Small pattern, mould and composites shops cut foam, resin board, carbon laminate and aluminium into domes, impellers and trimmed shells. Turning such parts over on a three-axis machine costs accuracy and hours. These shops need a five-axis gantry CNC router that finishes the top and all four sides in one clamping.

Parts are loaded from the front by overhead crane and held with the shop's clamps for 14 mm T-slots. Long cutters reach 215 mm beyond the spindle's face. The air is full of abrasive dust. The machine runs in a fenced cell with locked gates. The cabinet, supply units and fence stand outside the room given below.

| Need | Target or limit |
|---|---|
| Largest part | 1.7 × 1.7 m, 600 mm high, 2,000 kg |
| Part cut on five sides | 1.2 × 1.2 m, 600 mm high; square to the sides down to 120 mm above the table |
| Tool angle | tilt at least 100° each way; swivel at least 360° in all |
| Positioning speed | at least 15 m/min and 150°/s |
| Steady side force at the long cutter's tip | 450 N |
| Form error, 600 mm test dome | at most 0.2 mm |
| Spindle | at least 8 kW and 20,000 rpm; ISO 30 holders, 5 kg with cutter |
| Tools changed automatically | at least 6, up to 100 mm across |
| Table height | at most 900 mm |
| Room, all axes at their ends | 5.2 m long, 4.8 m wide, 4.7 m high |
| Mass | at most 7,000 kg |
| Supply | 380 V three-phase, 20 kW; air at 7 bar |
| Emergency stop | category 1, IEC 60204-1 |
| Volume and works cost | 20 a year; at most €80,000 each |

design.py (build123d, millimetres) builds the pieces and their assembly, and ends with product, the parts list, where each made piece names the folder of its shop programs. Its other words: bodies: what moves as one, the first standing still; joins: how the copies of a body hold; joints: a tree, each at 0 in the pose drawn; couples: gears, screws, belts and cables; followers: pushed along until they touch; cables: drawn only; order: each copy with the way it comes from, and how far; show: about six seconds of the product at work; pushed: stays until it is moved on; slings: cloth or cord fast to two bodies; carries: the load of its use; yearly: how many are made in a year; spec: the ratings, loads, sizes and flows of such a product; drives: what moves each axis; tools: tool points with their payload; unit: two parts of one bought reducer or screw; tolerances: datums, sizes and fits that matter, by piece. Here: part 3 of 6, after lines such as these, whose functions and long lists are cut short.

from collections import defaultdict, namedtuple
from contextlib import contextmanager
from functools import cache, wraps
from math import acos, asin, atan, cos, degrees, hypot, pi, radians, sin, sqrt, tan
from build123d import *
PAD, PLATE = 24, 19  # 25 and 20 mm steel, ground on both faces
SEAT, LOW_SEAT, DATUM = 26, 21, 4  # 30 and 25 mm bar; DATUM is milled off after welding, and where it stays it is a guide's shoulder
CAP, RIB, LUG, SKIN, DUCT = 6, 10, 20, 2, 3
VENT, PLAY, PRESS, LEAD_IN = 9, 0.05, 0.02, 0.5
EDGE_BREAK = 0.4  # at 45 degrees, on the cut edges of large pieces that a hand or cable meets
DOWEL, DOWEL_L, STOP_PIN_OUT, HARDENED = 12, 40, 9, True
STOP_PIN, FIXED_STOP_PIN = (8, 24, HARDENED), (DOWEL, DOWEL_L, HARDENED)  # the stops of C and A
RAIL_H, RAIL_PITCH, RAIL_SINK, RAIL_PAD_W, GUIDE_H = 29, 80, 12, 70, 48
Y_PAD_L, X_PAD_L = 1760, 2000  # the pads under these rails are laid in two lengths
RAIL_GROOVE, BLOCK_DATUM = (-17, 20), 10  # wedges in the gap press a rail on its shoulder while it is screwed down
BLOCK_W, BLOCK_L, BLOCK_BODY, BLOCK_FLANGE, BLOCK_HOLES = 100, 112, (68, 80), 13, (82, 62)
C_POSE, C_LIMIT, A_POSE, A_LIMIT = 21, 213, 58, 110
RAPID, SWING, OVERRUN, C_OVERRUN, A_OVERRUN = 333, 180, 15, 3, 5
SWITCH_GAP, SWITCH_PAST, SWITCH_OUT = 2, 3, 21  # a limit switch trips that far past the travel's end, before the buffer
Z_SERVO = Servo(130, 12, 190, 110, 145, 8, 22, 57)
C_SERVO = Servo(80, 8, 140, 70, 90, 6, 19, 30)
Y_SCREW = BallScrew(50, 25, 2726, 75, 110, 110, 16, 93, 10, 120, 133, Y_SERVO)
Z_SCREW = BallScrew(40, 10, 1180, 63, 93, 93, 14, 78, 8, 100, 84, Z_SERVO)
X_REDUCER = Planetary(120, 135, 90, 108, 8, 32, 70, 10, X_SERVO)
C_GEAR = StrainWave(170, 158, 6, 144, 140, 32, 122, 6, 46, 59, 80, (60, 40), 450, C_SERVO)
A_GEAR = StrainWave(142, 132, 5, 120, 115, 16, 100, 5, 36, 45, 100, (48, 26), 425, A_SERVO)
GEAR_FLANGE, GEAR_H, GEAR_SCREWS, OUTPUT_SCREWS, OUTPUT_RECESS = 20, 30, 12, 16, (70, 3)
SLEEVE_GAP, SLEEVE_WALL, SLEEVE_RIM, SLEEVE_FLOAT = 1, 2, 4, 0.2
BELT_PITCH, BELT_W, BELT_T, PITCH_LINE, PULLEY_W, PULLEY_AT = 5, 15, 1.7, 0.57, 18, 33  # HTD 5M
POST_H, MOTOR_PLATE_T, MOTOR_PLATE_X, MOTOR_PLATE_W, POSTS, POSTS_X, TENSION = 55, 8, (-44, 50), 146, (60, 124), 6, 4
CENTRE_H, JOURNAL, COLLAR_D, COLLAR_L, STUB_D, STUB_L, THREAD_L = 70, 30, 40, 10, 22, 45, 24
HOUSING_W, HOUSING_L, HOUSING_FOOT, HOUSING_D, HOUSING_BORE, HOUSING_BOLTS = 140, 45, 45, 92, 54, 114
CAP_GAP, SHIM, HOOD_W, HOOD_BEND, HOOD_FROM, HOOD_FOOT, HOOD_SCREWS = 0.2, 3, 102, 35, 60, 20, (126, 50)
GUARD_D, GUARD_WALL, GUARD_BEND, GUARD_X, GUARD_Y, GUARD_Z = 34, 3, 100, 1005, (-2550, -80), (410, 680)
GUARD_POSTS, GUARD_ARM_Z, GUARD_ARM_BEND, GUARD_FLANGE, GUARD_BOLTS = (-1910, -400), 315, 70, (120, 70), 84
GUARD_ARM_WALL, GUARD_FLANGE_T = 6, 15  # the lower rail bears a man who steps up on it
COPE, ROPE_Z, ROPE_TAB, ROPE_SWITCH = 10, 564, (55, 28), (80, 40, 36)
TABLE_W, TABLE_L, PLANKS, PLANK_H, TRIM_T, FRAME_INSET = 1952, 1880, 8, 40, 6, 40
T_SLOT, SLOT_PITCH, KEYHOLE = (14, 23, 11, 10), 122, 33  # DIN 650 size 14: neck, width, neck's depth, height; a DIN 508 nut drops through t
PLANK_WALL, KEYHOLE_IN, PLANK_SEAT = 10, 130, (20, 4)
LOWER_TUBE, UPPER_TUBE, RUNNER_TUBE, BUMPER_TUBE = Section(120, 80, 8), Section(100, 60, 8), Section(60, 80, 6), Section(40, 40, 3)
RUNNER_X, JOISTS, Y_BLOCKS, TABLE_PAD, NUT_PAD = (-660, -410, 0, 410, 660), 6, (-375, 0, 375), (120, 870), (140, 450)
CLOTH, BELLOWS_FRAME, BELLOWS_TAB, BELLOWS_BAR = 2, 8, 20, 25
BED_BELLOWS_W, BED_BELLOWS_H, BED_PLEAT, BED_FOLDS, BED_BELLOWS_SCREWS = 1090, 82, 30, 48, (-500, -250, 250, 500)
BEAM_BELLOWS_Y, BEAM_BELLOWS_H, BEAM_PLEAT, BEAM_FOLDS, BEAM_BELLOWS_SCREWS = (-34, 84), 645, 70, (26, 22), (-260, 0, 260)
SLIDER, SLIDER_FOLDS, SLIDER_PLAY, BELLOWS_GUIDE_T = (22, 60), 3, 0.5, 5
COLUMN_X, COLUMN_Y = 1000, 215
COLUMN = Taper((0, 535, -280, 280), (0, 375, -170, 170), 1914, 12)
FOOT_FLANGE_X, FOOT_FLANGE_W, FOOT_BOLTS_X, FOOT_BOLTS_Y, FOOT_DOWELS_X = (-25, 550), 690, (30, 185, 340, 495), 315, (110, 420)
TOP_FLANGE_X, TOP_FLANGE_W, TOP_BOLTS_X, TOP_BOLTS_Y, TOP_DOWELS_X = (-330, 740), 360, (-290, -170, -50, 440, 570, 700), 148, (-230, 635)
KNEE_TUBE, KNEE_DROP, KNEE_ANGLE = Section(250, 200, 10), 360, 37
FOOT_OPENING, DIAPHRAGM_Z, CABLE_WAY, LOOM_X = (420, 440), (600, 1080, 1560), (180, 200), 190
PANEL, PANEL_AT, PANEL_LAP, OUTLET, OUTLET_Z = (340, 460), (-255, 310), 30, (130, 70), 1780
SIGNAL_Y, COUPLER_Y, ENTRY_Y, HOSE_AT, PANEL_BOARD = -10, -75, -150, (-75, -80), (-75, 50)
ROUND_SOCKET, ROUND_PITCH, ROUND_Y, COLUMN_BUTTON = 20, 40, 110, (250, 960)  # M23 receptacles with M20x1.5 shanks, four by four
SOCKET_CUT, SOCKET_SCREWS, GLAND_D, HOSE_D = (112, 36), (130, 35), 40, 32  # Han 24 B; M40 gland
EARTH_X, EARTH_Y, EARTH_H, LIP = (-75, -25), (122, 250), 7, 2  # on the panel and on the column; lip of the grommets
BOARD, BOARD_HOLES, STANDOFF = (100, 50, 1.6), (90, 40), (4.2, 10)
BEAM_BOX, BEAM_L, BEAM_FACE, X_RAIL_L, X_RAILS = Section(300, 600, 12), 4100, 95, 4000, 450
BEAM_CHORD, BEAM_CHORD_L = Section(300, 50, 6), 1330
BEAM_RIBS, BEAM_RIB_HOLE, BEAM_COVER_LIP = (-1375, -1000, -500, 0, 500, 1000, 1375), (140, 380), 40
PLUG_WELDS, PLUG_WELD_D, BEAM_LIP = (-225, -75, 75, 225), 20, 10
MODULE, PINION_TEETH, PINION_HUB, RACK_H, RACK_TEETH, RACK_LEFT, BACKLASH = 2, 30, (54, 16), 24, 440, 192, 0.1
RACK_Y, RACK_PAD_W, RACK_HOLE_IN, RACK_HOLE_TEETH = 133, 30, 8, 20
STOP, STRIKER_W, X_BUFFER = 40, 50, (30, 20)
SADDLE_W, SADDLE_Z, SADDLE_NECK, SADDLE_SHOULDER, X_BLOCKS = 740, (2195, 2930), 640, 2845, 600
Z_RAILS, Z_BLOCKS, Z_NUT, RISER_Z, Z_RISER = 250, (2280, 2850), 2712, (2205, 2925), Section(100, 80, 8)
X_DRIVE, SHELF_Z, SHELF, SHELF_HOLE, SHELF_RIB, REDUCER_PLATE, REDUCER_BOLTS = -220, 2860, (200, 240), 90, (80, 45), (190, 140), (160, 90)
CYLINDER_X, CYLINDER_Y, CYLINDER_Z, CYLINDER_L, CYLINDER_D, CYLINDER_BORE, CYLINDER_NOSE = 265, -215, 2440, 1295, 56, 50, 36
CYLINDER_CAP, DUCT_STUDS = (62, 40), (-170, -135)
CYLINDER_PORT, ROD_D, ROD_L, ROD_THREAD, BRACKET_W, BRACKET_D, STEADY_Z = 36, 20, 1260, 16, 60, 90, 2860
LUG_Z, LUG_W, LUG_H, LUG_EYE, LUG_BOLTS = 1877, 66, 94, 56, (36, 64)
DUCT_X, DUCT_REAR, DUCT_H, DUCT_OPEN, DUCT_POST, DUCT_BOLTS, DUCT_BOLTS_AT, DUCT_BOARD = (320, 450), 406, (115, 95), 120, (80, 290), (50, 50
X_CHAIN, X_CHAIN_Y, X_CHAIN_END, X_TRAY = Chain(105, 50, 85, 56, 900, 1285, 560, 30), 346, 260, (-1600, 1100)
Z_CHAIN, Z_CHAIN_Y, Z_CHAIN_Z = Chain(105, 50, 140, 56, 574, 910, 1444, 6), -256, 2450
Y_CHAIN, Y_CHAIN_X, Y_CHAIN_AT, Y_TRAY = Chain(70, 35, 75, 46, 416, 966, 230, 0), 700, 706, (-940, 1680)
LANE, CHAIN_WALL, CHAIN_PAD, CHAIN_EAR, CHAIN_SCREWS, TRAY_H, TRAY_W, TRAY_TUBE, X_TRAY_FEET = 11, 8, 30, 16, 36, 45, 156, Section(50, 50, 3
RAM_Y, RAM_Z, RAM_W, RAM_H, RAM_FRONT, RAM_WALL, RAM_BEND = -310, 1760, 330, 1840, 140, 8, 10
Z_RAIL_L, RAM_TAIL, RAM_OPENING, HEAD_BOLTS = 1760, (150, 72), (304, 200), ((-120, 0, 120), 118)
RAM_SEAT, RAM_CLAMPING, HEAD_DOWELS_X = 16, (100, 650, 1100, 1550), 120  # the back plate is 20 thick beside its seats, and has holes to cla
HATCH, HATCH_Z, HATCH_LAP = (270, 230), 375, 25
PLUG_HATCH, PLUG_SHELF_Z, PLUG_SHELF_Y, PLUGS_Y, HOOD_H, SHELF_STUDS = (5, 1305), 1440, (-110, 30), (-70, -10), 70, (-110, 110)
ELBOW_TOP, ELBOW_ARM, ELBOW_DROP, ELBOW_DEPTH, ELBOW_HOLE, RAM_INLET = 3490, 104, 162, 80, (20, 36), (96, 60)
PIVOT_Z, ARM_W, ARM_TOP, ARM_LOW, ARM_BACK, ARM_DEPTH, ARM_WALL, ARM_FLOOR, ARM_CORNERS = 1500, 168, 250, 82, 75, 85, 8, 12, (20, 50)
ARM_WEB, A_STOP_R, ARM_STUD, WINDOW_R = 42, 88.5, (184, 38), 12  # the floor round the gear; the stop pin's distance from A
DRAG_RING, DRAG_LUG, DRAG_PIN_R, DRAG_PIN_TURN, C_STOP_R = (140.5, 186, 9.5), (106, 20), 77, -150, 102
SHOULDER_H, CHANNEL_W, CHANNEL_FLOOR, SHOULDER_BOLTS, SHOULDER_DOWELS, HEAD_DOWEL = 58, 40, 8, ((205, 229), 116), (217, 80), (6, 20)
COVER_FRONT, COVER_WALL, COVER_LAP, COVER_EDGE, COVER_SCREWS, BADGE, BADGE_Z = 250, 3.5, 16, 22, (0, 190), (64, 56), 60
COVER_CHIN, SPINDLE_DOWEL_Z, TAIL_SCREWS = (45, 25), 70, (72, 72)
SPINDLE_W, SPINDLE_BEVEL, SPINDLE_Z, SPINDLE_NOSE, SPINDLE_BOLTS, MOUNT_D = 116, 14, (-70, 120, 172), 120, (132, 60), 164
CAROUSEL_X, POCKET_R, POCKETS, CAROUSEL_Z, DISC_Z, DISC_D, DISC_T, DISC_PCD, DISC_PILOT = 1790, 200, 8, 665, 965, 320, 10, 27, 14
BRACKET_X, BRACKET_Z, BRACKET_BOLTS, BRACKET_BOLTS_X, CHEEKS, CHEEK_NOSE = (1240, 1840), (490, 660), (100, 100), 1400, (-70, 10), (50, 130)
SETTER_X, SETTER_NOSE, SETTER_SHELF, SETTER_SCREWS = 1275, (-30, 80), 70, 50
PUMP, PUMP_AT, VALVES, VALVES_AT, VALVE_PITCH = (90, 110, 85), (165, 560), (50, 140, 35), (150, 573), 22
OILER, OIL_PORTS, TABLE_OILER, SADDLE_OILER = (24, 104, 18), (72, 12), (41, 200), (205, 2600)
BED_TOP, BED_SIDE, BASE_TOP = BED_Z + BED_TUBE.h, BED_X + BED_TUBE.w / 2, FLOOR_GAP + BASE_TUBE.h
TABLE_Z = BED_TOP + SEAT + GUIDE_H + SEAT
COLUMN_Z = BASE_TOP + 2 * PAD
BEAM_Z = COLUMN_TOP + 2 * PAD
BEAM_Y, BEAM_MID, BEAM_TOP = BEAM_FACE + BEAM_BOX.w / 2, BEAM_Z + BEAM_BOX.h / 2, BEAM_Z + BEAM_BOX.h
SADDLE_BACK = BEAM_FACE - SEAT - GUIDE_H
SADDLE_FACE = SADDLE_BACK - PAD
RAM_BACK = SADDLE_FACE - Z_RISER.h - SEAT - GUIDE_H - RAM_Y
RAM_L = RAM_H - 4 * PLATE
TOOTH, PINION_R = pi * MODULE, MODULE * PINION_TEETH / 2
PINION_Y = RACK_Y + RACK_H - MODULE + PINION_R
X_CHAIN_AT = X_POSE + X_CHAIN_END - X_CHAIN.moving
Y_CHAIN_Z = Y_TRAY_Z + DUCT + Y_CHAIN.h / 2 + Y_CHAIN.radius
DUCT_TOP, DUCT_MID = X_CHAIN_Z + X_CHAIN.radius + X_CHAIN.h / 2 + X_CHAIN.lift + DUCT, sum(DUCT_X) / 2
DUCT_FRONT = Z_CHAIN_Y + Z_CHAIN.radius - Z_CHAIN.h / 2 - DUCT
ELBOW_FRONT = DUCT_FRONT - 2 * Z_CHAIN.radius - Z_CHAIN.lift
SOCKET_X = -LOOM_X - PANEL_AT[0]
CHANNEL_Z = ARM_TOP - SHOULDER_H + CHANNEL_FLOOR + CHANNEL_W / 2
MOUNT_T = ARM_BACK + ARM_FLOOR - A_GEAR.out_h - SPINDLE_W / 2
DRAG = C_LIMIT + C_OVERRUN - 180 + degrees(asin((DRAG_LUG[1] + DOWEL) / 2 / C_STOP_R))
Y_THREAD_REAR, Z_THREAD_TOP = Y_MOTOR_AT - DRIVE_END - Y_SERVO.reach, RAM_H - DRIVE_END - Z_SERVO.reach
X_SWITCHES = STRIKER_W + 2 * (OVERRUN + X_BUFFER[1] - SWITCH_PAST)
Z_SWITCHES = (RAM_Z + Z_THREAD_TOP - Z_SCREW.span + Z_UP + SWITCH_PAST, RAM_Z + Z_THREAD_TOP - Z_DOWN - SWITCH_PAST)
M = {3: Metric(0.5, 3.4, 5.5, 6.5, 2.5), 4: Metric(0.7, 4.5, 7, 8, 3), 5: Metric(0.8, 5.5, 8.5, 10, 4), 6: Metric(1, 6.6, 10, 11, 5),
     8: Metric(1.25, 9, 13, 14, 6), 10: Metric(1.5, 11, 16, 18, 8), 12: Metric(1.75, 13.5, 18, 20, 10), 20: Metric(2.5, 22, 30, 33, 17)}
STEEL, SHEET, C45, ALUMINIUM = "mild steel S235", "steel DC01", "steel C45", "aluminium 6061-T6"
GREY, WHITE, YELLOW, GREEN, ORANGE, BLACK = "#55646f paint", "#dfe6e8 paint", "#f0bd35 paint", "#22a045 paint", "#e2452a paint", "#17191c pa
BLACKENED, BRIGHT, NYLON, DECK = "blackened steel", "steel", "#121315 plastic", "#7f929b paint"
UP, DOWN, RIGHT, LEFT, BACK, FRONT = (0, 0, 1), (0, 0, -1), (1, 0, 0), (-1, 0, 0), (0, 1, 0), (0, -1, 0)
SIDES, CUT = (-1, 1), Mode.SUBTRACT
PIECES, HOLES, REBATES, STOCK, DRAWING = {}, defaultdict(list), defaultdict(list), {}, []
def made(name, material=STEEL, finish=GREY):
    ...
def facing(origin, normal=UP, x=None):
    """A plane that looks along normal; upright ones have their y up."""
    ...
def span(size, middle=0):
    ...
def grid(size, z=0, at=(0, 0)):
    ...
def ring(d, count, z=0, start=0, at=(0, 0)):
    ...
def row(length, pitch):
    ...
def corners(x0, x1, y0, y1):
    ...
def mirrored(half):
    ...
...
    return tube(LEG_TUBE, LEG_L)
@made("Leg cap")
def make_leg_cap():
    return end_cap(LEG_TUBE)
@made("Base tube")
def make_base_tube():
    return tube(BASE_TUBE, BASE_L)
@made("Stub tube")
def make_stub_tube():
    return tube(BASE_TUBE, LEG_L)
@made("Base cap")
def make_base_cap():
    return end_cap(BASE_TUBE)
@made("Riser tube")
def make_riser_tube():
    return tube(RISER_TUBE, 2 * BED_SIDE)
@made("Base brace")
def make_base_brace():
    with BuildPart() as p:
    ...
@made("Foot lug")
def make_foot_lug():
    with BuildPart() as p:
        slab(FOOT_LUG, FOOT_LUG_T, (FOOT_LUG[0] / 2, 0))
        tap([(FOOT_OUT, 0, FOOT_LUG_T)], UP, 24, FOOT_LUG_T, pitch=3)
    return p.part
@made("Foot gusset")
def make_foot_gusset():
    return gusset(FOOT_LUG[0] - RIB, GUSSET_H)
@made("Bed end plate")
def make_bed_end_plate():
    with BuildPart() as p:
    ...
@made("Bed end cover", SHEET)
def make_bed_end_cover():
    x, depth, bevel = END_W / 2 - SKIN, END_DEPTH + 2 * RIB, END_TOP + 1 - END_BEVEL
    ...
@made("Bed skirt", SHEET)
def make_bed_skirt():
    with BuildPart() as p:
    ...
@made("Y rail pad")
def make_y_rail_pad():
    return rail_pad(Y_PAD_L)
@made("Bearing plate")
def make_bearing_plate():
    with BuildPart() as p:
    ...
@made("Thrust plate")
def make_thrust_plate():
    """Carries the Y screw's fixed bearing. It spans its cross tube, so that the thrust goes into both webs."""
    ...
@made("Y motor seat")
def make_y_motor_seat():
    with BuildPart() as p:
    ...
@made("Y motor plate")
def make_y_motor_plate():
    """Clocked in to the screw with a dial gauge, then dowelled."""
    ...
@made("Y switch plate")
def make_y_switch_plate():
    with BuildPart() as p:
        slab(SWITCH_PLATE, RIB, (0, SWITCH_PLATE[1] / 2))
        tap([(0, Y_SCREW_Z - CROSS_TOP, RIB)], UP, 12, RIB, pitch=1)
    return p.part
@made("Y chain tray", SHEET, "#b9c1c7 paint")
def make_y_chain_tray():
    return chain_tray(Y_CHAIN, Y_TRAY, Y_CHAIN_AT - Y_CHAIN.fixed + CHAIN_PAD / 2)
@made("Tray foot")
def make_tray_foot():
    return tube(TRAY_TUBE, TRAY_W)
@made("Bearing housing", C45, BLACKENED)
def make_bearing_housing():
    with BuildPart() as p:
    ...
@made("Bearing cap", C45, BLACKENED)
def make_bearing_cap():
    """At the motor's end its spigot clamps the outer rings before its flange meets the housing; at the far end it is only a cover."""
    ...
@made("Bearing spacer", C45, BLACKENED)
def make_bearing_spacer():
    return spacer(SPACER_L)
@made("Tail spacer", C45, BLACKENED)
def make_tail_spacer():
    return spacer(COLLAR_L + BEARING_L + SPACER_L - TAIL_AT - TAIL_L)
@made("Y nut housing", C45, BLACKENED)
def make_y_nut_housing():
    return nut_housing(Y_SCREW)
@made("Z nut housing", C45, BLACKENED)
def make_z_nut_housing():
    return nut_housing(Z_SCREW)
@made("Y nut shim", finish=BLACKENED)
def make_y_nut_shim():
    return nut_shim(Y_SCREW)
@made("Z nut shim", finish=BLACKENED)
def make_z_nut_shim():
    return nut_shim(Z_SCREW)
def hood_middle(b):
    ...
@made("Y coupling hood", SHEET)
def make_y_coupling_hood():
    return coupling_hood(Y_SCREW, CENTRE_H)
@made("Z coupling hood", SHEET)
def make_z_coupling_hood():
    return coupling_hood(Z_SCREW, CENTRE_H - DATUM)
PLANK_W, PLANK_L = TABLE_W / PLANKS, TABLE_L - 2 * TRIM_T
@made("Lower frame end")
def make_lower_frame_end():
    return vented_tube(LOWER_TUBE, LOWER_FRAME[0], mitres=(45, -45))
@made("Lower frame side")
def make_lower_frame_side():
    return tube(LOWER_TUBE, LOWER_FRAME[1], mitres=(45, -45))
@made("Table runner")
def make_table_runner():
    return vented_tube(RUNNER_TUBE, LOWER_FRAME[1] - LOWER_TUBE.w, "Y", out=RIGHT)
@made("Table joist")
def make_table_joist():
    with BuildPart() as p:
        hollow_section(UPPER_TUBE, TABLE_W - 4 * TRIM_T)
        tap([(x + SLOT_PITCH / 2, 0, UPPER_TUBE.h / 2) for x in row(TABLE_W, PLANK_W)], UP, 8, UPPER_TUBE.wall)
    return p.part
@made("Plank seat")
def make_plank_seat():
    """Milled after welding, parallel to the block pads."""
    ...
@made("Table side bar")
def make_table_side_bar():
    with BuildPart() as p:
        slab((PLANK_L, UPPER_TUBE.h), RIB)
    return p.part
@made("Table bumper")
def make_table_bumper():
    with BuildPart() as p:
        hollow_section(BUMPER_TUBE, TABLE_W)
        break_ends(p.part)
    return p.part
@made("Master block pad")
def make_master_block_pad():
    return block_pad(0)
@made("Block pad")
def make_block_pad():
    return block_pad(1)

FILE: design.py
@made("Nut pad")
def make_nut_pad():
    """Reaches under both middle joists, which take the moment of the nut's thrust."""
    with BuildPart() as p:
        slab(NUT_PAD, SEAT)
        clear(grid(nut_bolts(Y_SCREW), SEAT), UP, 12, SEAT, 14)
    return p.part


@made("Bellows bar")
def make_bellows_bar():
    with BuildPart() as p:
        prism(corners(*span(BED_BELLOWS_W), 0, BELLOWS_BAR), RIB)
        tap([(x, BELLOWS_BAR - BELLOWS_TAB / 2, RIB) for x in BED_BELLOWS_SCREWS], UP, 5, RIB)
    return p.part


@made("Table plank", "aluminium 6063-T6", DECK)
def make_table_plank():
    neck, width, neck_h, height = T_SLOT
    floor, web = PLANK_H - neck_h - height, width / 2 + PLANK_WALL
    with BuildPart() as p:
        with BuildSketch(Plane.XZ):
            Rectangle(PLANK_W, PLANK_H, align=(Align.CENTER, Align.MIN))
            with GridLocations(SLOT_PITCH, 0, 2, 1):
                Polygon(*mirrored([(width / 2, floor), (width / 2, floor + height), (neck / 2, floor + height), (neck / 2, PLANK_H)]), align=None, mode=CUT)
            for x0, x1 in ((PLANK_WALL - PLANK_W / 2, -SLOT_PITCH / 2 - web), span(SLOT_PITCH - 2 * web), (SLOT_PITCH / 2 + web, PLANK_W / 2 - PLANK_WALL)):
                Polygon(*corners(x0, x1, PLANK_WALL, PLANK_H - PLANK_WALL), align=None, mode=CUT)
        extrude(amount=PLANK_L / 2, both=True)
        clear([((-1) ** k * SLOT_PITCH / 2, y, floor) for k, y in enumerate(joist_places())], UP, 8, floor, 9)
        keyholes = grid((SLOT_PITCH, PLANK_L - 2 * KEYHOLE_IN), PLANK_H)
        drill(keyholes, UP, KEYHOLE, PLANK_H - floor, "flat")
        with Locations(*keyholes):
            CounterSinkHole(KEYHOLE / 2, KEYHOLE / 2 + LEAD_IN, neck_h, 90)
        for s in SIDES:
            tap([(s * SLOT_PITCH / 2, s * PLANK_L / 2, floor / 2)], (0, s, 0), 5, 12, blind=True)
    return p.part


def joist_places():
    return [(k / (JOISTS - 1) - 0.5) * (PLANK_L - UPPER_TUBE.w) for k in range(JOISTS)]


@made("Table trim", "aluminium 6063-T6", DECK)
def make_table_trim():
    with BuildPart() as p:
        prism(corners(*span(TABLE_W), 0, PLANK_H), TRIM_T)
        clear([(x - SLOT_PITCH / 2, (PLANK_H - T_SLOT[2] - T_SLOT[3]) / 2, TRIM_T) for x in row(TABLE_W, PLANK_W)], UP, 5, TRIM_T)
        break_ends(p.part)
    return p.part


@made("Y chain hanger", SHEET, "#b9c1c7 paint")
def make_y_chain_hanger():
    x0 = RUNNER_X[-1] - RUNNER_TUBE.w / 2 + DUCT - Y_CHAIN_X
    with BuildPart() as p:
        prism(corners(x0, Y_CHAIN.w / 2, *span(2 * CHAIN_PAD)), DUCT)
        wall((x0, CHAIN_PAD), (x0, -CHAIN_PAD), DUCT, TABLE_Z + RUNNER_TUBE.w - Y_CHAIN_Z - Y_CHAIN.radius - Y_CHAIN.h / 2)
        clear(ring(CHAIN_SCREWS, 2, DUCT), UP, 5, DUCT)
        break_rim(p.part, DUCT)
    return p.part


# ---------------------------------------------------------------- yellow rails


def bent_tube(path, radius, t):
    STOCK[DRAWING[-1]] = (path, radius, t)
    with BuildLine() as line:
        FilletPolyline(*path, radius=radius)
    with BuildSketch(facing(path[0], Vector(path[1]) - Vector(path[0]))) as s:
        Circle(GUARD_D / 2)
        Circle(GUARD_D / 2 - t, mode=CUT)
    sweep(s.sketch, line.line)


@made("Guard rail", finish=YELLOW)
def make_guard_rail():
    (front, rear), (low, high) = GUARD_Y, GUARD_Z
    with BuildPart() as p:
        bent_tube([(0, rear, high), (0, front, high), (0, front, low), (0, rear, low)], GUARD_BEND, GUARD_WALL)
    return p.part


@made("Guard upright", finish=YELLOW)
def make_guard_upright():
    length = GUARD_Z[1] - GUARD_Z[0]
    with BuildPart() as p:
        rounds([(COPE - length / 2, 0, 0)], RIGHT, GUARD_D, length - 2 * COPE)
        rounds([(-length / 2, 0, 0)], RIGHT, GUARD_D - 2 * GUARD_WALL, length, CUT)
        drill(ring(length, 2, GUARD_D / 2), UP, GUARD_D, GUARD_D, "cope")
        drill([(0, 0, GUARD_D / 2)], UP, 4.5, GUARD_WALL + 1)  # vent
    return p.part


@made("Guard arm", "structural steel S355", YELLOW)
def make_guard_arm():
    reach, rise = GUARD_X - BED_SIDE - GUARD_FLANGE_T, GUARD_Z[0] - GUARD_ARM_Z
    with BuildPart() as p:
        bent_tube([(-reach, -rise, 0), (0, -rise, 0), (0, -COPE, 0)], GUARD_ARM_BEND, GUARD_ARM_WALL)
        drill([(0, 0, GUARD_D / 2)], UP, GUARD_D, GUARD_D, "cope")
    return p.part

@made("Guard flange", finish=YELLOW)
def make_guard_flange():
    with BuildPart() as p:
        slab(GUARD_FLANGE, GUARD_FLANGE_T, radius=RIB)
        clear(ring(GUARD_BOLTS, 2, GUARD_FLANGE_T), UP, 10, GUARD_FLANGE_T)
        drill([(0, 0, GUARD_FLANGE_T)], UP, 11, GUARD_FLANGE_T)  # vent
    return p.part


@made("Rope tab", finish=YELLOW)
def make_rope_tab():
    """Lies level, notched to the tube whose axis is its origin."""
    reach, width = ROPE_TAB
    with BuildPart() as p:
        prism(corners(0, reach + width / 2, *span(width)), CAP)
        disc(GUARD_D, 0, CAP, CUT)
        tap([(reach, 0, CAP)], UP, 8, CAP)
    return p.part


@made("Rope switch plate", finish=YELLOW)
def make_rope_switch_plate():
    with BuildPart() as p:
        slab((ROPE_SWITCH[0] + 2 * LUG, ROPE_SWITCH[1]), CAP)
        tap(ring(ROPE_SWITCH[0] - 20, 2, CAP), UP, 5, CAP)
    return p.part


# ---------------------------------------------------------------- columns


def joint_plate(xs, width, bolts_x, bolts_y, dowels_x, t, holes, out, open_middle):
    """One of the two plates of a bolted and dowelled column joint."""
    z = t if out == UP else 0
    with BuildPart() as p:
        prism(corners(*xs, *span(width)), t, radius=RIB)
        if open_middle:
            slab(open_middle, t, (COLUMN.foot[1] / 2, 0), radius=40, mode=CUT)
        holes([(x, s * bolts_y, z) for x in bolts_x for s in SIDES], out, 20, t)
        drill([(x, s * bolts_y, z) for x, s in zip(dowels_x, SIDES)], out, DOWEL, t, "ream")
        break_edges(p.part, p.faces().filter_by(Plane.XY), lambda face: [edge for edge in face.edges() if not edge.is_closed])
    return p.part


FOOT_JOINT = (FOOT_FLANGE_X, FOOT_FLANGE_W, FOOT_BOLTS_X, FOOT_BOLTS_Y, FOOT_DOWELS_X)
TOP_JOINT = (TOP_FLANGE_X, TOP_FLANGE_W, TOP_BOLTS_X, TOP_BOLTS_Y, TOP_DOWELS_X)


@made("Column seat")
def make_column_seat():
    return joint_plate(*FOOT_JOINT, PAD, tap, UP, FOOT_OPENING)


@made("Column foot flange")
def make_column_foot_flange():
    return joint_plate(*FOOT_JOINT, PAD, clear, UP, FOOT_OPENING)


@made("Column top flange")
def make_column_top_flange():
    return joint_plate(*TOP_JOINT, PAD, clear, DOWN, None)


@made("Beam seat")
def make_beam_seat():
    return joint_plate(*TOP_JOINT, PAD, tap, DOWN, None)


def break_column_corners(part, out=UP):
    """The two long edges of a front or rear wall are the column's corners."""
    break_edges(part, part.faces().group_by(Axis((0, 0, 0), out))[-1], lambda face: border(face).sort_by(SortBy.LENGTH)[-2:])


@made("Column front wall")
def make_column_front_wall():
    with BuildPart() as p:
        prism(taper_wall(COLUMN, 0)[0], COLUMN.wall)
        break_column_corners(p.part, DOWN)
    return p.part


def bracket_bolts(z):
    return grid(BRACKET_BOLTS, z, (BRACKET_BOLTS_X - COLUMN_X, sum(BRACKET_Z) / 2 - COLUMN_Z))


@made("Carousel column wall")
def make_carousel_column_wall():
    with BuildPart() as p:
        prism(taper_wall(COLUMN, 0)[0], COLUMN.wall)
        tap(bracket_bolts(COLUMN.wall), UP, 12, COLUMN.wall)
        break_column_corners(p.part)
    return p.part


@made("Cable column wall")
def make_cable_column_wall():
    with BuildPart() as p:
        prism(taper_wall(COLUMN, 2)[0], COLUMN.wall)
        slab([size - 2 * PANEL_LAP for size in PANEL], COLUMN.wall, PANEL_AT, radius=RIB, mode=CUT)
        slab(OUTLET, COLUMN.wall, (-LOOM_X, OUTLET_Z), radius=20, mode=CUT)
        tap(grid([size - PANEL_LAP for size in PANEL], COLUMN.wall, PANEL_AT), UP, 5, COLUMN.wall)
        tap([(PANEL_AT[0] + x, PANEL_AT[1] + EARTH_Y[1], 0) for x in EARTH_X], DOWN, 6, COLUMN.wall)
        tap([(-COLUMN_BUTTON[0], COLUMN_BUTTON[1], COLUMN.wall)], UP, 22, COLUMN.wall, pitch=1)
        break_column_corners(p.part)
    return p.part


@made("Button column wall")
def make_button_column_wall():
    with BuildPart() as p:
        prism(taper_wall(COLUMN, 0)[0], COLUMN.wall)
        tap([(*COLUMN_BUTTON, COLUMN.wall)], UP, 22, COLUMN.wall, pitch=1)
        break_column_corners(p.part)
    return p.part


@made("Column outer wall")
def make_column_outer_wall():
    return plain_wall(COLUMN, 1)


@made("Column inner wall")
def make_column_inner_wall():
    return plain_wall(COLUMN, 3)


def column_at(height):
    return [a + (b - a) * height / COLUMN.height for a, b in zip(COLUMN.foot, COLUMN.top)]


def column_diaphragm(height):
    (x0, x1, y0, y1), t = column_at(height + RIB), COLUMN.wall + 2 * PLAY
    with BuildPart() as p:
        prism(corners(x0 + COLUMN.wall, x1 - t, y0 + t, y1 - t), RIB, radius=20)
        slab(CABLE_WAY, RIB, (LOOM_X, 0), radius=40, mode=CUT)
    return p.part


@made("Low diaphragm")
def make_low_diaphragm():
    return column_diaphragm(DIAPHRAGM_Z[0])


@made("Middle diaphragm")
def make_middle_diaphragm():
    return column_diaphragm(DIAPHRAGM_Z[1])


@made("High diaphragm")
def make_high_diaphragm():
    return column_diaphragm(DIAPHRAGM_Z[2])


def knee_cuts(side):
    """Length at the tube's axis, and mitres, of the inner (-1) or outer (1) knee."""
    lean = degrees(atan((COLUMN.foot[1] - COLUMN.top[1]) / COLUMN.height)) if side > 0 else 0
    mitres = (90 - KNEE_ANGLE - lean, -KNEE_ANGLE)
    return KNEE_DROP / cos(radians(KNEE_ANGLE)) - KNEE_TUBE.w / 2 * sum(tan(radians(abs(m))) for m in mitres), "X", mitres


@made("Inner knee")
def make_inner_knee():
    return tube(KNEE_TUBE, *knee_cuts(-1))


@made("Outer knee")
def make_outer_knee():
    return tube(KNEE_TUBE, *knee_cuts(1))


MOTORS = ("Spindle", "Y", "X", "Z", "C", "A", "Carousel")
ROUND_PLACES = [(SOCKET_X + x, ROUND_Y - y) for y in row(4 * ROUND_PITCH, ROUND_PITCH) for x in row(4 * ROUND_PITCH, ROUND_PITCH)]
(*POWER_AT, MAIN_EARTH_AT), (*ENCODER_AT, SAFETY_AT) = ROUND_PLACES[:8], ROUND_PLACES[8:]


@made("Connector panel")
def make_connector_panel():
    with BuildPart() as p:
        slab(PANEL, CAP, radius=RIB)
        for y in (SIGNAL_Y, COUPLER_Y, ENTRY_Y):
            slab(SOCKET_CUT, CAP, (SOCKET_X, y), radius=3, mode=CUT)
            tap(grid(SOCKET_SCREWS, CAP, (SOCKET_X, y)), UP, 4, CAP)
        tap([(*at, CAP) for at in (*POWER_AT, *ENCODER_AT, SAFETY_AT)], UP, ROUND_SOCKET, CAP, pitch=1.5)
        tap([(EARTH_X[0], EARTH_Y[0], CAP), (*MAIN_EARTH_AT, CAP)], UP, 6, CAP)
        drill([(*HOSE_AT, CAP)], UP, GLAND_D + 0.5, CAP)
        drill(grid(BOARD_HOLES, CAP, PANEL_BOARD), UP, STANDOFF[0], CAP, "ream")
        clear(grid([size - PANEL_LAP for size in PANEL], CAP), UP, 5, CAP)
        break_outline(p.part, [UP])
    return p.part


@made("Sensor board", "FR4", "#1d6b38 plastic")
def make_sensor_board():
    with BuildPart() as p:
        slab(BOARD, BOARD[2])
        clear(grid(BOARD_HOLES, BOARD[2]), UP, 3, BOARD[2])
    return p.part


# ---------------------------------------------------------------- beam


BEAM_INSIDE = (BEAM_BOX.w - 2 * BEAM_BOX.wall, BEAM_BOX.h - 2 * BEAM_BOX.wall)


@made("Beam flange")
def make_beam_flange():
    with BuildPart() as p:
        slab((BEAM_L, BEAM_BOX.w + BEAM_LIP), BEAM_BOX.wall)
    return p.part


@made("Beam front web")
def make_beam_front_web():
    with BuildPart() as p:
        slab((BEAM_L, BEAM_INSIDE[1]), BEAM_BOX.wall)
    return p.part


@made("Beam rear web")
def make_beam_rear_web():  # closes the box, and is plug-welded to the diaphragms
    with BuildPart() as p:
        slab((BEAM_L, BEAM_INSIDE[1]), BEAM_BOX.wall)
        drill([(x, y, BEAM_BOX.wall) for x in BEAM_RIBS for y in PLUG_WELDS], UP, PLUG_WELD_D, BEAM_BOX.wall)
        chamfer(p.edges().filter_by(GeomType.CIRCLE).group_by(Axis.Z)[-1], EDGE_BREAK)
    return p.part


@made("Bellows guide")
def make_bellows_guide():  # closes the ends of the upper pleats, and screens the rack
    with BuildPart() as p:
        prism(corners(*span(BEAM_L), 0, BEAM_BELLOWS_H - BEAM_BOX.h), BELLOWS_GUIDE_T)
    return p.part


@made("Beam chord")
def make_beam_chord():
    return tube(BEAM_CHORD, BEAM_CHORD_L)


@made("Beam diaphragm")
def make_beam_diaphragm():
    with BuildPart() as p:
        slab(BEAM_INSIDE, RIB, radius=20)
        slab(BEAM_RIB_HOLE, RIB, radius=60, mode=CUT)
    return p.part


BEAM_END = (BEAM_FACE + BEAM_BOX.w - BEAM_BELLOWS_Y[0], BEAM_BELLOWS_H)


def beam_cover_screws(z):
    return [((BEAM_END[0] - BEAM_PLEAT) / 2, y, z) for y in BEAM_BELLOWS_SCREWS]


@made("Beam end plate")
def make_beam_end_plate():
    with BuildPart() as p:
        slab(BEAM_END, RIB)
        slab(BEAM_RIB_HOLE, RIB, ((BEAM_END[0] - BEAM_BOX.w) / 2, 0), radius=60, mode=CUT)
        clear([((BEAM_PLEAT - BEAM_END[0]) / 2, z, RIB) for z in BEAM_BELLOWS_SCREWS], UP, 5, RIB)
        tap(beam_cover_screws(RIB), UP, 5, RIB)
    return p.part


@made("Beam end cover", SHEET, WHITE)
def make_beam_end_cover():
    (x0, x1), (y0, y1) = span(BEAM_END[0]), span(BEAM_END[1])
    with BuildPart() as p:
        slab(BEAM_END, SKIN)
        for a, b in (((x0, y0), (x1 - SKIN, y0)), ((x1, y0 + SKIN), (x1, y1 - SKIN)), ((x1 - SKIN, y1), (x0, y1))):
            wall(a, b, SKIN, BEAM_COVER_LIP)
        clear(beam_cover_screws(0) + [((BEAM_PLEAT - BEAM_END[0]) / 2, z, 0) for z in BEAM_BELLOWS_SCREWS], DOWN, 5, SKIN)
        break_rim(p.part, SKIN)
    return p.part


@made("X rail pad")
def make_x_rail_pad():
    return rail_pad(X_PAD_L)


@made("Rack pad")
def make_rack_pad():
    length = round(RACK_TEETH * TOOTH / 2)
    with BuildPart() as p:
        slab((length, RACK_PAD_W), SEAT + DATUM)
        rebate(span(length), (-RACK_HOLE_IN, RACK_PAD_W / 2), SEAT)
        tap([(x, 0, SEAT) for x in rack_holes(length)], UP, 6, 16, blind=True)
    return p.part


@made("X stop block")
def make_x_stop_block():
    with BuildPart() as p:
        block(span(STOP), span(STOP), (-2 * STOP, 0))
        tap([(0, 0, 0)], UP, 8, 16, blind=True)
    return p.part


@made("X chain tray", SHEET)
def make_x_chain_tray():
    return chain_tray(X_CHAIN, X_TRAY, X_CHAIN_AT + X_CHAIN.fixed - CHAIN_PAD / 2)


# ---------------------------------------------------------------- saddle

STRIKER_L = BEAM_FACE - SADDLE_BACK - 7


def saddle_dowels(z):
    """The saddle hangs by them on the upper X blocks."""
    return ring(X_BLOCKS, 2, z, at=(0, BEAM_MID + (X_RAILS + BLOCK_W + DOWEL) / 2))


@made("Saddle plate")
def make_saddle_plate():
    low, high = SADDLE_Z
    with BuildPart() as p:
        prism(mirrored([(SADDLE_W / 2, low), (SADDLE_W / 2, SADDLE_SHOULDER), (SADDLE_NECK / 2, SADDLE_SHOULDER), (SADDLE_NECK / 2, high)]), PAD)
        clear([at for x, z, _ in grid((X_BLOCKS, X_RAILS), 0, (0, BEAM_MID)) for at in grid(BLOCK_HOLES[::-1], PAD, (x, z))], UP, 10, PAD)
        drill(saddle_dowels(0), DOWN, DOWEL, PAD, "ream")
        clear(grid(nut_bolts(Z_SCREW), 0, (0, Z_NUT)), DOWN, 12, PAD)
        tap([(x, BEAM_Z + BEAM_BELLOWS_H / 2 + z, PAD) for x in span(SADDLE_W - BELLOWS_TAB) for z in BEAM_BELLOWS_SCREWS], UP, 5, 10, blind=True)
        tap([(0, z, 0) for z in Z_SWITCHES], DOWN, 12, PAD, pitch=1)
        for x in span(2 * SADDLE_OILER[0]):
            tap(unit_screws(OILER, PAD, (x, SADDLE_OILER[1])), UP, 5, 10, blind=True)
            drill([(x, BEAM_MID, PAD)], UP, 14, PAD)  # oil lines to the X blocks
        break_outline(p.part)
    return p.part


@made("Saddle rib")
def make_saddle_rib():
    with BuildPart() as p:
        hollow_section(Z_RISER, RISER_Z[1] - RISER_Z[0], "Y")
        break_ends(p.part, Axis.Y)
    return p.part


@made("Z block pad")
def make_z_block_pad():
    length = RISER_Z[1] - RISER_Z[0]
    with BuildPart() as p:
        slab((BLOCK_W + BLOCK_DATUM, length), SEAT + DATUM, (BLOCK_DATUM / 2, 0))
        rebate(span(BLOCK_W), span(length), SEAT)
        tap([at for z in Z_BLOCKS for at in grid(BLOCK_HOLES, SEAT, (0, z - sum(RISER_Z) / 2))], UP, 8, 15, blind=True)
    return p.part


@made("X striker")
def make_x_striker():
    with BuildPart() as p:
        block(span(STRIKER_W), (0, STRIKER_L), (-STOP / 2 - 5, STOP / 2 + SWITCH_OUT + SWITCH_GAP))
    return p.part


@made("X switch plate")
def make_x_switch_plate():
    with BuildPart() as p:
        prism(corners(*span(X_SWITCHES + STOP), 0, STRIKER_L), RIB)
        tap([(x, STRIKER_L - 16, RIB) for x in span(X_SWITCHES)], UP, 12, RIB, pitch=1)
    return p.part


@made("Drive shelf")
def make_drive_shelf():
    front = SADDLE_BACK - PINION_Y
    with BuildPart() as p:
        prism(corners(*span(SHELF[0]), front, front + SHELF[1]), PLATE)
        disc(SHELF_HOLE, 0, PLATE, CUT)
        tap(grid(REDUCER_BOLTS, PLATE), UP, 10, PLATE)
        break_outline(p.part)
    return p.part


@made("Shelf gusset")
def make_shelf_gusset():
    return gusset(*SHELF_RIB)


@made("Reducer plate", finish=BLACKENED)
def make_reducer_plate():  # its slots set the mesh
    with BuildPart() as p:
        slab(REDUCER_PLATE, PLATE, radius=RIB)
        reducer_seat(X_REDUCER, PLATE, DOWN)
        slots(grid(REDUCER_BOLTS, PLATE), 10, PLATE, TENSION, 90)
        break_outline(p.part)
    return p.part


def cylinder_holder(hole):
    with BuildPart() as p:
        prism(corners(*span(BRACKET_W), 0, SADDLE_FACE - CYLINDER_Y), LUG)
        disc(BRACKET_D, 0, LUG)
        disc(hole + 1, 0, LUG, CUT)
        break_outline(p.part)
    return p.part


@made("Cylinder bracket")
def make_cylinder_bracket():
    return cylinder_holder(CYLINDER_NOSE)


@made("Cylinder steady")
def make_cylinder_steady():
    return cylinder_holder(CYLINDER_D)


@made("Cylinder gusset")
def make_cylinder_gusset():
    return gusset(SADDLE_FACE - CYLINDER_Y - BRACKET_D / 2, BRACKET_D)


@made("Duct post")
def make_duct_post():
    with BuildPart() as p:
        prism(corners(*span(DUCT_POST[0]), -DUCT_POST[1], 0), LUG)
        clear(grid(DUCT_BOLTS, 0, (0, -DUCT_BOLTS_AT)), DOWN, 6, LUG)
        tap([(0, y, LUG) for y in DUCT_STUDS], UP, 6, 10, blind=True)
        break_ends(p.part, Axis.Y)
    return p.part


@made("Saddle duct", SHEET, "#9aa5ad paint")
def make_saddle_duct():
    """Drawn upside down: its x runs rearward, its y to the right."""
    t, (front_h, rear_h) = DUCT, DUCT_H
    x0, x1, y0, y1 = DUCT_FRONT + 2 * t, DUCT_REAR - 2 * t, DUCT_X[0] + 2 * t, DUCT_X[1] - 2 * t
    tab_x, tab_y = X_CHAIN_Y - X_CHAIN.w / 2, X_CHAIN_END - CHAIN_PAD
    with BuildPart() as p:
        prism([(x0, y0), (DUCT_OPEN, y0), (DUCT_OPEN, y0 + 2 * t), (tab_x, y0 + 2 * t), (tab_x, tab_y), (x1, tab_y), (x1, y1), (x0, y1)], t)
        wall((x0 + t, y0), (DUCT_OPEN, y0), t, front_h)
        wall((x1 - t, y1), (x0 + t, y1), t, front_h)
        wall((x0, y1 - t), (x0, y0 + t), t, front_h)
        wall((x1, tab_y), (x1, y1 - t), t, rear_h)
        prism([(DUCT_OPEN, front_h), (DUCT_REAR, rear_h), (DUCT_REAR, front_h)], t, facing((0, DUCT_X[1], 0), FRONT), mode=CUT)
        clear([(x, X_CHAIN_END - CHAIN_PAD / 2, 0) for x in span(CHAIN_SCREWS, X_CHAIN_Y)], DOWN, 5, t)
        clear([(DUCT_FRONT, y, DUCT_TOP - Z_CHAIN_Z - Z_CHAIN.fixed + CHAIN_PAD / 2) for y in span(CHAIN_SCREWS, DUCT_MID)], LEFT, 5, t)
        clear([(x, DUCT_X[0], z) for x, z, _ in grid(DUCT_BOLTS, 0, (SADDLE_FACE - DUCT_POST[0] / 2, DUCT_BOLTS_AT + RIB))], FRONT, 6, t)
        drill([(x, DUCT_X[1], z) for x, z, _ in grid(BOARD_HOLES, 0, DUCT_BOARD)], BACK, STANDOFF[0], t, "ream")
        break_rim(p.part, DUCT)
    return p.part


# ---------------------------------------------------------------- ram

RAM_OUTLINE = corners(*span(RAM_W), -RAM_FRONT, RAM_BACK)
Z_HOUSINGS = span(Z_SCREW.span + HOUSING_L, Z_THREAD_TOP - Z_SCREW.span / 2)


def head_bolts(z):
    return [(x, s * HEAD_BOLTS[1], z) for x in HEAD_BOLTS[0] for s in SIDES]


def head_dowels(z):
    return [(x, s * HEAD_BOLTS[1], z) for x, s in zip(span(HEAD_DOWELS_X), SIDES)]


def hatch_screws():
    return [(x, y) for x in (*span(HATCH[0] - HATCH_LAP), 0) for y in span(HATCH[1] - HATCH_LAP)]


@made("Ram shell")
def make_ram_shell():
    """Drawn on its face: y runs down from the ram's foot, z rearward."""
    x, (y0, y1), depth = RAM_W / 2 - RAM_BEND - RAM_WALL, span(RAM_L, -RAM_H / 2), RAM_FRONT + RAM_BACK - RAM_SEAT
    front, side_hatch = RAM_Y - RAM_FRONT, facing((-RAM_W / 2, -PLUG_HATCH[1], RAM_FRONT + PLUG_HATCH[0]), LEFT)
    with BuildPart() as p:
        prism(corners(-x, x, y0, y1), RAM_WALL)
        for a, b in (((x, y0), (x, y1)), ((-x, y1), (-x, y0))):
            flange(a, b, RAM_WALL, [(90, depth - RAM_BEND - RAM_WALL, RAM_BEND)])
        slab([size - 2 * HATCH_LAP for size in HATCH], RAM_WALL, (0, -HATCH_Z), radius=20, mode=CUT)
        tap([(u, v - HATCH_Z, 0) for u, v in hatch_screws()], DOWN, 5, RAM_WALL)
        slab([size - 2 * HATCH_LAP for size in HATCH], -RAM_WALL, plane=side_hatch, radius=20, mode=CUT)  # to the head's plugs
        tap([point(side_hatch.location, at) for at in hatch_screws()], LEFT, 5, RAM_WALL)
        slab(RAM_INLET, -RAM_WALL, (RAM_Z - ELBOW_TOP + ELBOW_ARM / 2, ELBOW_FRONT + ELBOW_DEPTH - RAM_INLET[1] / 2 - DUCT - front), facing((RAM_W / 2, 0, 0), RIGHT), 6, CUT)
        for s in SIDES:
            tap([(s * RAM_W / 2, RAM_Z - z, y - front) for y, z, _ in grid(LUG_BOLTS, 0, (CYLINDER_Y, LUG_Z))], (s, 0, 0), 8, RAM_WALL)
    return p.part


@made("Ram back plate")
def make_ram_back_plate():
    ends = span(RAM_L, RAM_H / 2)
    with BuildPart() as p:
        prism(corners(*span(RAM_W), *ends), RAM_SEAT + DATUM)
        for s in SIDES:
            rebate([s * (Z_RAILS / 2 - x) for x in RAIL_GROOVE], ends, RAM_SEAT)
        tap([(x, RAM_H / 2 + z, RAM_SEAT) for x in span(Z_RAILS) for z in row(Z_RAIL_L, RAIL_PITCH)], UP, 8, RAM_SEAT)
        for y in Z_HOUSINGS:
            rebate(span(Z_RAILS), span(HOUSING_L + 2, y), RAM_SEAT)
            tap(ring(HOUSING_BOLTS, 2, RAM_SEAT, at=(0, y)), UP, 12, RAM_SEAT)
            drill([(0, y, RAM_SEAT)], UP, DOWEL, RAM_SEAT, "ream")
        drill([(0, y, RAM_SEAT + DATUM) for y in RAM_CLAMPING], UP, M[6].hole, RAM_SEAT + DATUM)
        tap(grid(HOOD_SCREWS, RAM_SEAT + DATUM, (0, Z_THREAD_TOP + hood_middle(Z_SCREW))), UP, 5, 10, blind=True)
        break_edges(p.part, p.faces().filter_by(Plane.XY), lambda face: [edge for edge in border(face) if abs(edge.center().X) > RAM_W / 2 - EDGE_BREAK])
    return p.part


@made("Ram top plate")
def make_ram_top_plate():
    """Clocked in to the screw with a dial gauge, then dowelled."""
    tail, end = RAM_TAIL[0] / 2, RAM_BACK + CENTRE_H + RAM_TAIL[1]
    with BuildPart() as p:
        prism(mirrored([*RAM_OUTLINE[1:3], (tail, RAM_BACK + CENTRE_H / 2), (tail, end)]), PLATE, radius=RIB)
        motor_seat(Z_SERVO, PLATE, (0, RAM_BACK + CENTRE_H))
        clear(head_bolts(PLATE), UP, 10, PLATE)
        drill(head_dowels(PLATE), UP, DOWEL, PLATE, "ream")
        break_outline(p.part)
    return p.part


def ram_flange(z, out):
    with BuildPart() as p:
        prism(RAM_OUTLINE, PLATE, radius=RIB)
        slab(RAM_OPENING, PLATE, radius=RIB, mode=CUT)
        tap(head_bolts(z), out, 10, PLATE)
        drill(head_dowels(z), out, DOWEL, PLATE, "ream")
    return p.part


@made("Ram foot flange")
def make_ram_foot_flange():
    return ram_flange(0, DOWN)


@made("Ram top flange")
def make_ram_top_flange():
    return ram_flange(PLATE, UP)


@made("Plug shelf")
def make_plug_shelf():
    with BuildPart() as p:
        prism(corners(*span(RAM_W - 2 * RAM_WALL), *PLUG_SHELF_Y), CAP)
        for y in PLUGS_Y:
            slab(SOCKET_CUT, CAP, (0, y), radius=3, mode=CUT)
            tap(grid(SOCKET_SCREWS, CAP, (0, y)), UP, 4, CAP)
        tap([(x, PLUGS_Y[0], CAP) for x in SHELF_STUDS], UP, 6, CAP)
    return p.part


@made("Ram hatch", SHEET)
def make_ram_hatch():
    with BuildPart() as p:
        slab(HATCH, SKIN, radius=6)
        clear([(x, y, SKIN) for x, y in hatch_screws()], UP, 5, SKIN)
        break_outline(p.part, [UP])
    return p.part


def elbow_outline(inset):
    right, step = DUCT_X[1] - inset, DUCT_X[0] - CHAIN_PAD
    return [(RAM_W / 2, inset), (right, inset), (right, ELBOW_DROP), (DUCT_X[0], ELBOW_DROP), (DUCT_X[0], ELBOW_ARM - 2 * inset), (step, ELBOW_ARM - 2 * inset),
            *([(step, ELBOW_ARM - inset)] if inset else []), (RAM_W / 2, ELBOW_ARM - inset)]


@made("Ram duct", SHEET)
def make_ram_duct():
    """Drawn on its face, y down from its top."""
    a, b, c, *_, e, f = elbow_outline(2 * DUCT)
    with BuildPart() as p:
        prism(elbow_outline(2 * DUCT), DUCT)
        for start, end in ((a, (b[0] - DUCT, b[1])), ((b[0], b[1] + DUCT), c), (e, f)):
            wall(start, end, DUCT, ELBOW_DEPTH)
        slab(ELBOW_HOLE, -DUCT, (DUCT_MID + 3.5 * LANE, DUCT + Z_CHAIN.lift + Z_CHAIN.h / 2), Plane.XZ, 8, CUT)
        clear([(x, ELBOW_TOP - Z_CHAIN_Z - Z_CHAIN.moving + CHAIN_PAD / 2, 0) for x in span(CHAIN_SCREWS, DUCT_MID)], DOWN, 5, DUCT)
        break_rim(p.part, DUCT)
    return p.part


@made("Ram duct lid", SHEET)
def make_ram_duct_lid():
    with BuildPart() as p:
        prism(elbow_outline(0), DUCT)
        break_outline(p.part)
    return p.part


@made("Rod lug plate", finish=BLACK)
def make_rod_lug_plate():
    with BuildPart() as p:
        slab((LUG_W, LUG_H), RIB, radius=6)
        clear(grid(LUG_BOLTS, RIB), UP, 8, RIB)
    return p.part


@made("Rod lug", finish=BLACK)
def make_rod_lug():
    with BuildPart() as p:
        prism(corners(RAM_W / 2 + RIB - CYLINDER_X, 0, *span(LUG_EYE)), LUG)
        disc(LUG_EYE, 0, LUG)
        drill([(0, 0, LUG)], UP, ROD_THREAD + 1.5, LUG)
    return p.part


# ---------------------------------------------------------------- head


def post_places(g, z):
    return grid(POSTS, z, (belt_centres(g) + POSTS_X, 0))


def gear_seat(g, t, web):
    drill([(0, 0, t)], UP, g.pilot, t, "bore")
    tap(ring(g.pcd, GEAR_SCREWS, t, 15), UP, g.screw, t)
    tap(post_places(g, web), UP, 6, 12, blind=True)


@made("Head plate")
def make_head_plate():
    with BuildPart() as p:
        prism(RAM_OUTLINE, PLATE, radius=RIB)
        gear_seat(C_GEAR, PLATE, PLATE)
        clear(head_bolts(0), DOWN, 10, PLATE, 8)
        drill([*head_dowels(0), (-C_STOP_R, 0, 0)], DOWN, DOWEL, PLATE, "ream")
    return p.part


@made("Drag ring", finish=BLACKENED)
def make_drag_ring():
    """Stops C after more than a turn: its lug meets a pin in the head plate, and then the shoulder's pin runs to the end of its notch."""
    (bore, d, t), half = DRAG_RING, radians(DRAG) + asin(STOP_PIN[0] / 2 / DRAG_PIN_R)
    with BuildPart() as p:
        disc(d, 0, t)
        prism(corners(0, DRAG_LUG[0], *span(DRAG_LUG[1])), t)
        disc(bore, 0, t, CUT)
        with BuildSketch(Plane.XY.rotated((0, 0, DRAG_PIN_TURN))):
            Circle(DRAG_PIN_R + STOP_PIN[0] / 2 + 1)
            Polygon((0, 0), *((d, s * d * tan(half)) for s in SIDES), align=None, mode=Mode.INTERSECT)
        extrude(amount=t, mode=CUT)
    return p.part


@made("Head motor plate", ALUMINIUM, "aluminium")
def make_head_motor_plate():  # its slots tension the belt
    with BuildPart() as p:
        prism(corners(*MOTOR_PLATE_X, *span(MOTOR_PLATE_W)), MOTOR_PLATE_T, radius=RIB)
        motor_seat(C_SERVO, MOTOR_PLATE_T)
        slots(grid(POSTS, MOTOR_PLATE_T, (POSTS_X, 0)), 6, MOTOR_PLATE_T, TENSION)
    return p.part


def cable_sleeve(g):
    """Keeps the cables off the fast hollow shaft; its rim is shut in under the gear's output."""
    tube_d, rim, top = g.hollow - 2 * SLEEVE_GAP, g.hollow + 2 * SLEEVE_RIM, PULLEY_AT + PULLEY_W + SLEEVE_WALL
    bore, low, high = tube_d - 2 * SLEEVE_WALL, -g.out_h, OUTPUT_RECESS[1] - g.out_h - SLEEVE_FLOAT
    with BuildPart() as p:
        turned([(bore, low), (rim, low), (rim, high), (g.hollow - PLAY, high), (g.hollow - PLAY, -SLEEVE_GAP), (tube_d, -SLEEVE_GAP), (tube_d, top), (bore, top)], [0, 1, 4, 6, 7])
    return p.part


@made("C cable sleeve", ALUMINIUM, "aluminium")
def make_c_cable_sleeve():
    return cable_sleeve(C_GEAR)


@made("A cable sleeve", ALUMINIUM, "aluminium")
def make_a_cable_sleeve():
    return cable_sleeve(A_GEAR)


def arm_outline(more, plane=Plane.XY):
    """The arm seen along A, its x up."""
    with BuildSketch(plane) as s:
        Polygon(*corners(-ARM_LOW - more, ARM_TOP + more, *span(ARM_W + 2 * more)), align=None)
        for end, radius in zip((-1, 0), ARM_CORNERS):
            fillet(s.vertices().group_by(Axis.X)[end], radius + more)
    return s.sketch


def shoulder_bolts():
    return [(up, side) for up in SHOULDER_BOLTS[0] for side in span(SHOULDER_BOLTS[1])]


@made("Head arm", ALUMINIUM, "#5c5f68 paint")
def make_head_arm():
    with BuildPart() as p:
        extrude(arm_outline(0), ARM_DEPTH)
        extrude(arm_outline(-ARM_WALL, Plane.XY.offset(ARM_WEB)), ARM_DEPTH, mode=CUT)
        disc(A_GEAR.d + 4, ARM_FLOOR, ARM_WEB, CUT)
        slab((CHANNEL_W, CHANNEL_W), ARM_WEB, (CHANNEL_Z, 0), radius=WINDOW_R, mode=CUT)
        gear_seat(A_GEAR, ARM_FLOOR, ARM_WEB)
        clear([(up, side, ARM_WEB) for up, side in shoulder_bolts()], UP, 10, ARM_WEB)
        drill([(SHOULDER_DOWELS[0], y, 0) for y in span(SHOULDER_DOWELS[1])], DOWN, HEAD_DOWEL[0], ARM_WEB, "ream")
        drill([(A_STOP_R, 0, 0)], DOWN, DOWEL, ARM_WEB, "ream")
        tap([(*ARM_STUD, ARM_WEB)], UP, 6, 12, blind=True)
        for s in SIDES:
            tap([(x, s * ARM_W / 2, ARM_DEPTH - COVER_LAP / 2) for x in COVER_SCREWS], (0, s, 0), 4, ARM_WALL)
    return p.part


@made("Head shoulder", ALUMINIUM, "#5c5f68 paint")
def make_head_shoulder():
    low, seat = ARM_TOP - SHOULDER_H, RAM_Z + PLATE - C_GEAR.out_h - PIVOT_Z
    with BuildPart() as p:
        disc(ARM_W, low, ARM_TOP)
        block(span(ARM_W), (-ARM_W, 0), (low, ARM_TOP))
        block(span(ARM_W), (-ARM_W, -ARM_BACK), (low, ARM_TOP), CUT)
        drill([(0, 0, ARM_TOP)], UP, C_GEAR.out_d + PLAY, ARM_TOP - seat, "bore")
        disc(CHANNEL_W, low + CHANNEL_FLOOR, ARM_TOP, CUT)
        block(span(CHANNEL_W), (-ARM_BACK, 0), (low + CHANNEL_FLOOR, ARM_TOP), CUT)
        clear([at for at in output_holes(C_GEAR, low) if at[1] > 0 or abs(at[0]) > CHANNEL_W / 2], DOWN, C_GEAR.out_screw, seat - low, 9)
        tap([(side, -ARM_BACK, up) for up, side in shoulder_bolts()], FRONT, 10, 20, blind=True)
        drill([(x, -ARM_BACK, SHOULDER_DOWELS[0]) for x in span(SHOULDER_DOWELS[1])], FRONT, HEAD_DOWEL[0], HEAD_DOWEL[1] / 2 + 1, "ream")
        drill(ring(2 * DRAG_PIN_R, 1, ARM_TOP, DRAG_PIN_TURN), UP, STOP_PIN[0], STOP_PIN[1] - STOP_PIN_OUT + 1, "ream")
    return p.part

@made("Head cover", "PETG", ORANGE)
def make_head_cover():
    rim, face = Plane.XY.offset(ARM_DEPTH - COVER_LAP), COVER_FRONT - ARM_BACK
    chin = facing((COVER_CHIN[0] - ARM_LOW - COVER_WALL, 0, face), (-COVER_CHIN[1], 0, COVER_CHIN[0]))
    with BuildPart() as room:
        extrude(arm_outline(0.3, rim), face - COVER_WALL - rim.origin.Z)
        fillet(room.edges().group_by(Axis.Z)[-1], COVER_EDGE - COVER_WALL)
        split(bisect_by=chin.offset(-COVER_WALL), keep=Keep.BOTTOM)
    with BuildPart() as p:
        extrude(arm_outline(COVER_WALL, rim), face - rim.origin.Z)
        fillet(p.edges().group_by(Axis.Z)[-1], COVER_EDGE)
        split(bisect_by=chin, keep=Keep.BOTTOM)
        add(room.part, mode=CUT)
        for s in SIDES:
            seats = [(x, s * (ARM_W / 2 + COVER_WALL), ARM_DEPTH - COVER_LAP / 2) for x in COVER_SCREWS]
            rounds(seats, (0, -s, 0), 12, COVER_WALL)
            clear(seats, (0, s, 0), 4, COVER_WALL)
    return p.part


@made("Rating plate", "stainless steel 304", "stainless steel")
def make_rating_plate():
    with BuildPart() as p:
        slab(BADGE[::-1], SKIN, radius=8)
    return p.part


def mount_pins():
    """The ways in which two pins stand out of the mount's rim; each meets the arm's pin just past one end of A."""
    angle = A_LIMIT + A_OVERRUN + degrees(asin((STOP_PIN[0] + DOWEL) / 2 / A_STOP_R))
    return [Vector(BACK).rotate(Axis.Z, s * angle) for s in SIDES]


@made("Spindle mount", C45, BLACKENED)
def make_spindle_mount():
    pilot, depth, rim = OUTPUT_RECESS[0] - PLAY, 0.5 - OUTPUT_RECESS[1], A_GEAR.hollow + 2 * SLEEVE_RIM + 1
    with BuildPart() as p:
        turned([(rim, depth), (pilot, depth), (pilot, 0), (MOUNT_D, 0), (MOUNT_D, MOUNT_T), (A_GEAR.hollow, MOUNT_T), (A_GEAR.hollow, 0), (rim, 0)], [0, 1, 4, 5])
        clear(output_holes(A_GEAR, MOUNT_T), UP, A_GEAR.out_screw, MOUNT_T, 5.5)
        tap(grid(SPINDLE_BOLTS, MOUNT_T), UP, 6, MOUNT_T)
        drill([(0, SPINDLE_DOWEL_Z, MOUNT_T)], UP, HEAD_DOWEL[0], MOUNT_T, "ream")
        for out in mount_pins():
            drill([out * MOUNT_D / 2 + (0, 0, MOUNT_T / 2)], tuple(out), STOP_PIN[0], STOP_PIN[1] - STOP_PIN_OUT + 1, "ream")
    return p.part


# ---------------------------------------------------------------- carousel and tool setter

FRONT_LEAN = (COLUMN.top[2] - COLUMN.foot[2]) / COLUMN.height


def bracket_face(z):
    """How far the face of the carousel's back plate lies behind the spindle's line, at that height."""
    return COLUMN_Y + column_at(z - COLUMN_Z)[2] - LUG * hypot(1, FRONT_LEAN) - RAM_Y


@made("Carousel back plate", finish=BLACK)
def make_carousel_back_plate():
    with BuildPart() as p:
        prism(corners(*(x - COLUMN_X for x in BRACKET_X), *(z - COLUMN_Z for z in BRACKET_Z)), LUG, radius=6)
        clear(bracket_bolts(LUG), UP, 12, LUG)
        break_outline(p.part)
    return p.part


def cheek(nose):
    low, high = BRACKET_Z[0] + RIB, CAROUSEL_Z - PLATE
    with BuildPart() as p:
        prism([(nose[1], low), (bracket_face(low), low), (bracket_face(high), high), (nose[0], high), (nose[0], high - 40)], RIB)
        break_outline(p.part)
    return p.part


@made("Carousel cheek", finish=BLACK)
def make_carousel_cheek():
    return cheek(CHEEK_NOSE)


@made("Pump cheek", finish=BLACK)
def make_pump_cheek():
    with BuildPart() as p:
        add(cheek(CHEEK_NOSE))
        tap(unit_screws(PUMP, RIB, PUMP_AT), UP, 5, RIB)
    return p.part


@made("Setter cheek", finish=BLACK)
def make_setter_cheek():
    with BuildPart() as p:
        add(cheek(SETTER_NOSE))
        tap(unit_screws(VALVES, RIB, VALVES_AT), UP, 5, RIB)
    return p.part


@made("Setter shelf", finish=BLACK)
def make_setter_shelf():
    with BuildPart() as p:
        slab((SETTER_SHELF, SETTER_SHELF), PLATE, radius=6)
        tap(ring(SETTER_SCREWS, 2, PLATE), UP, 5, 10, blind=True)
    return p.part
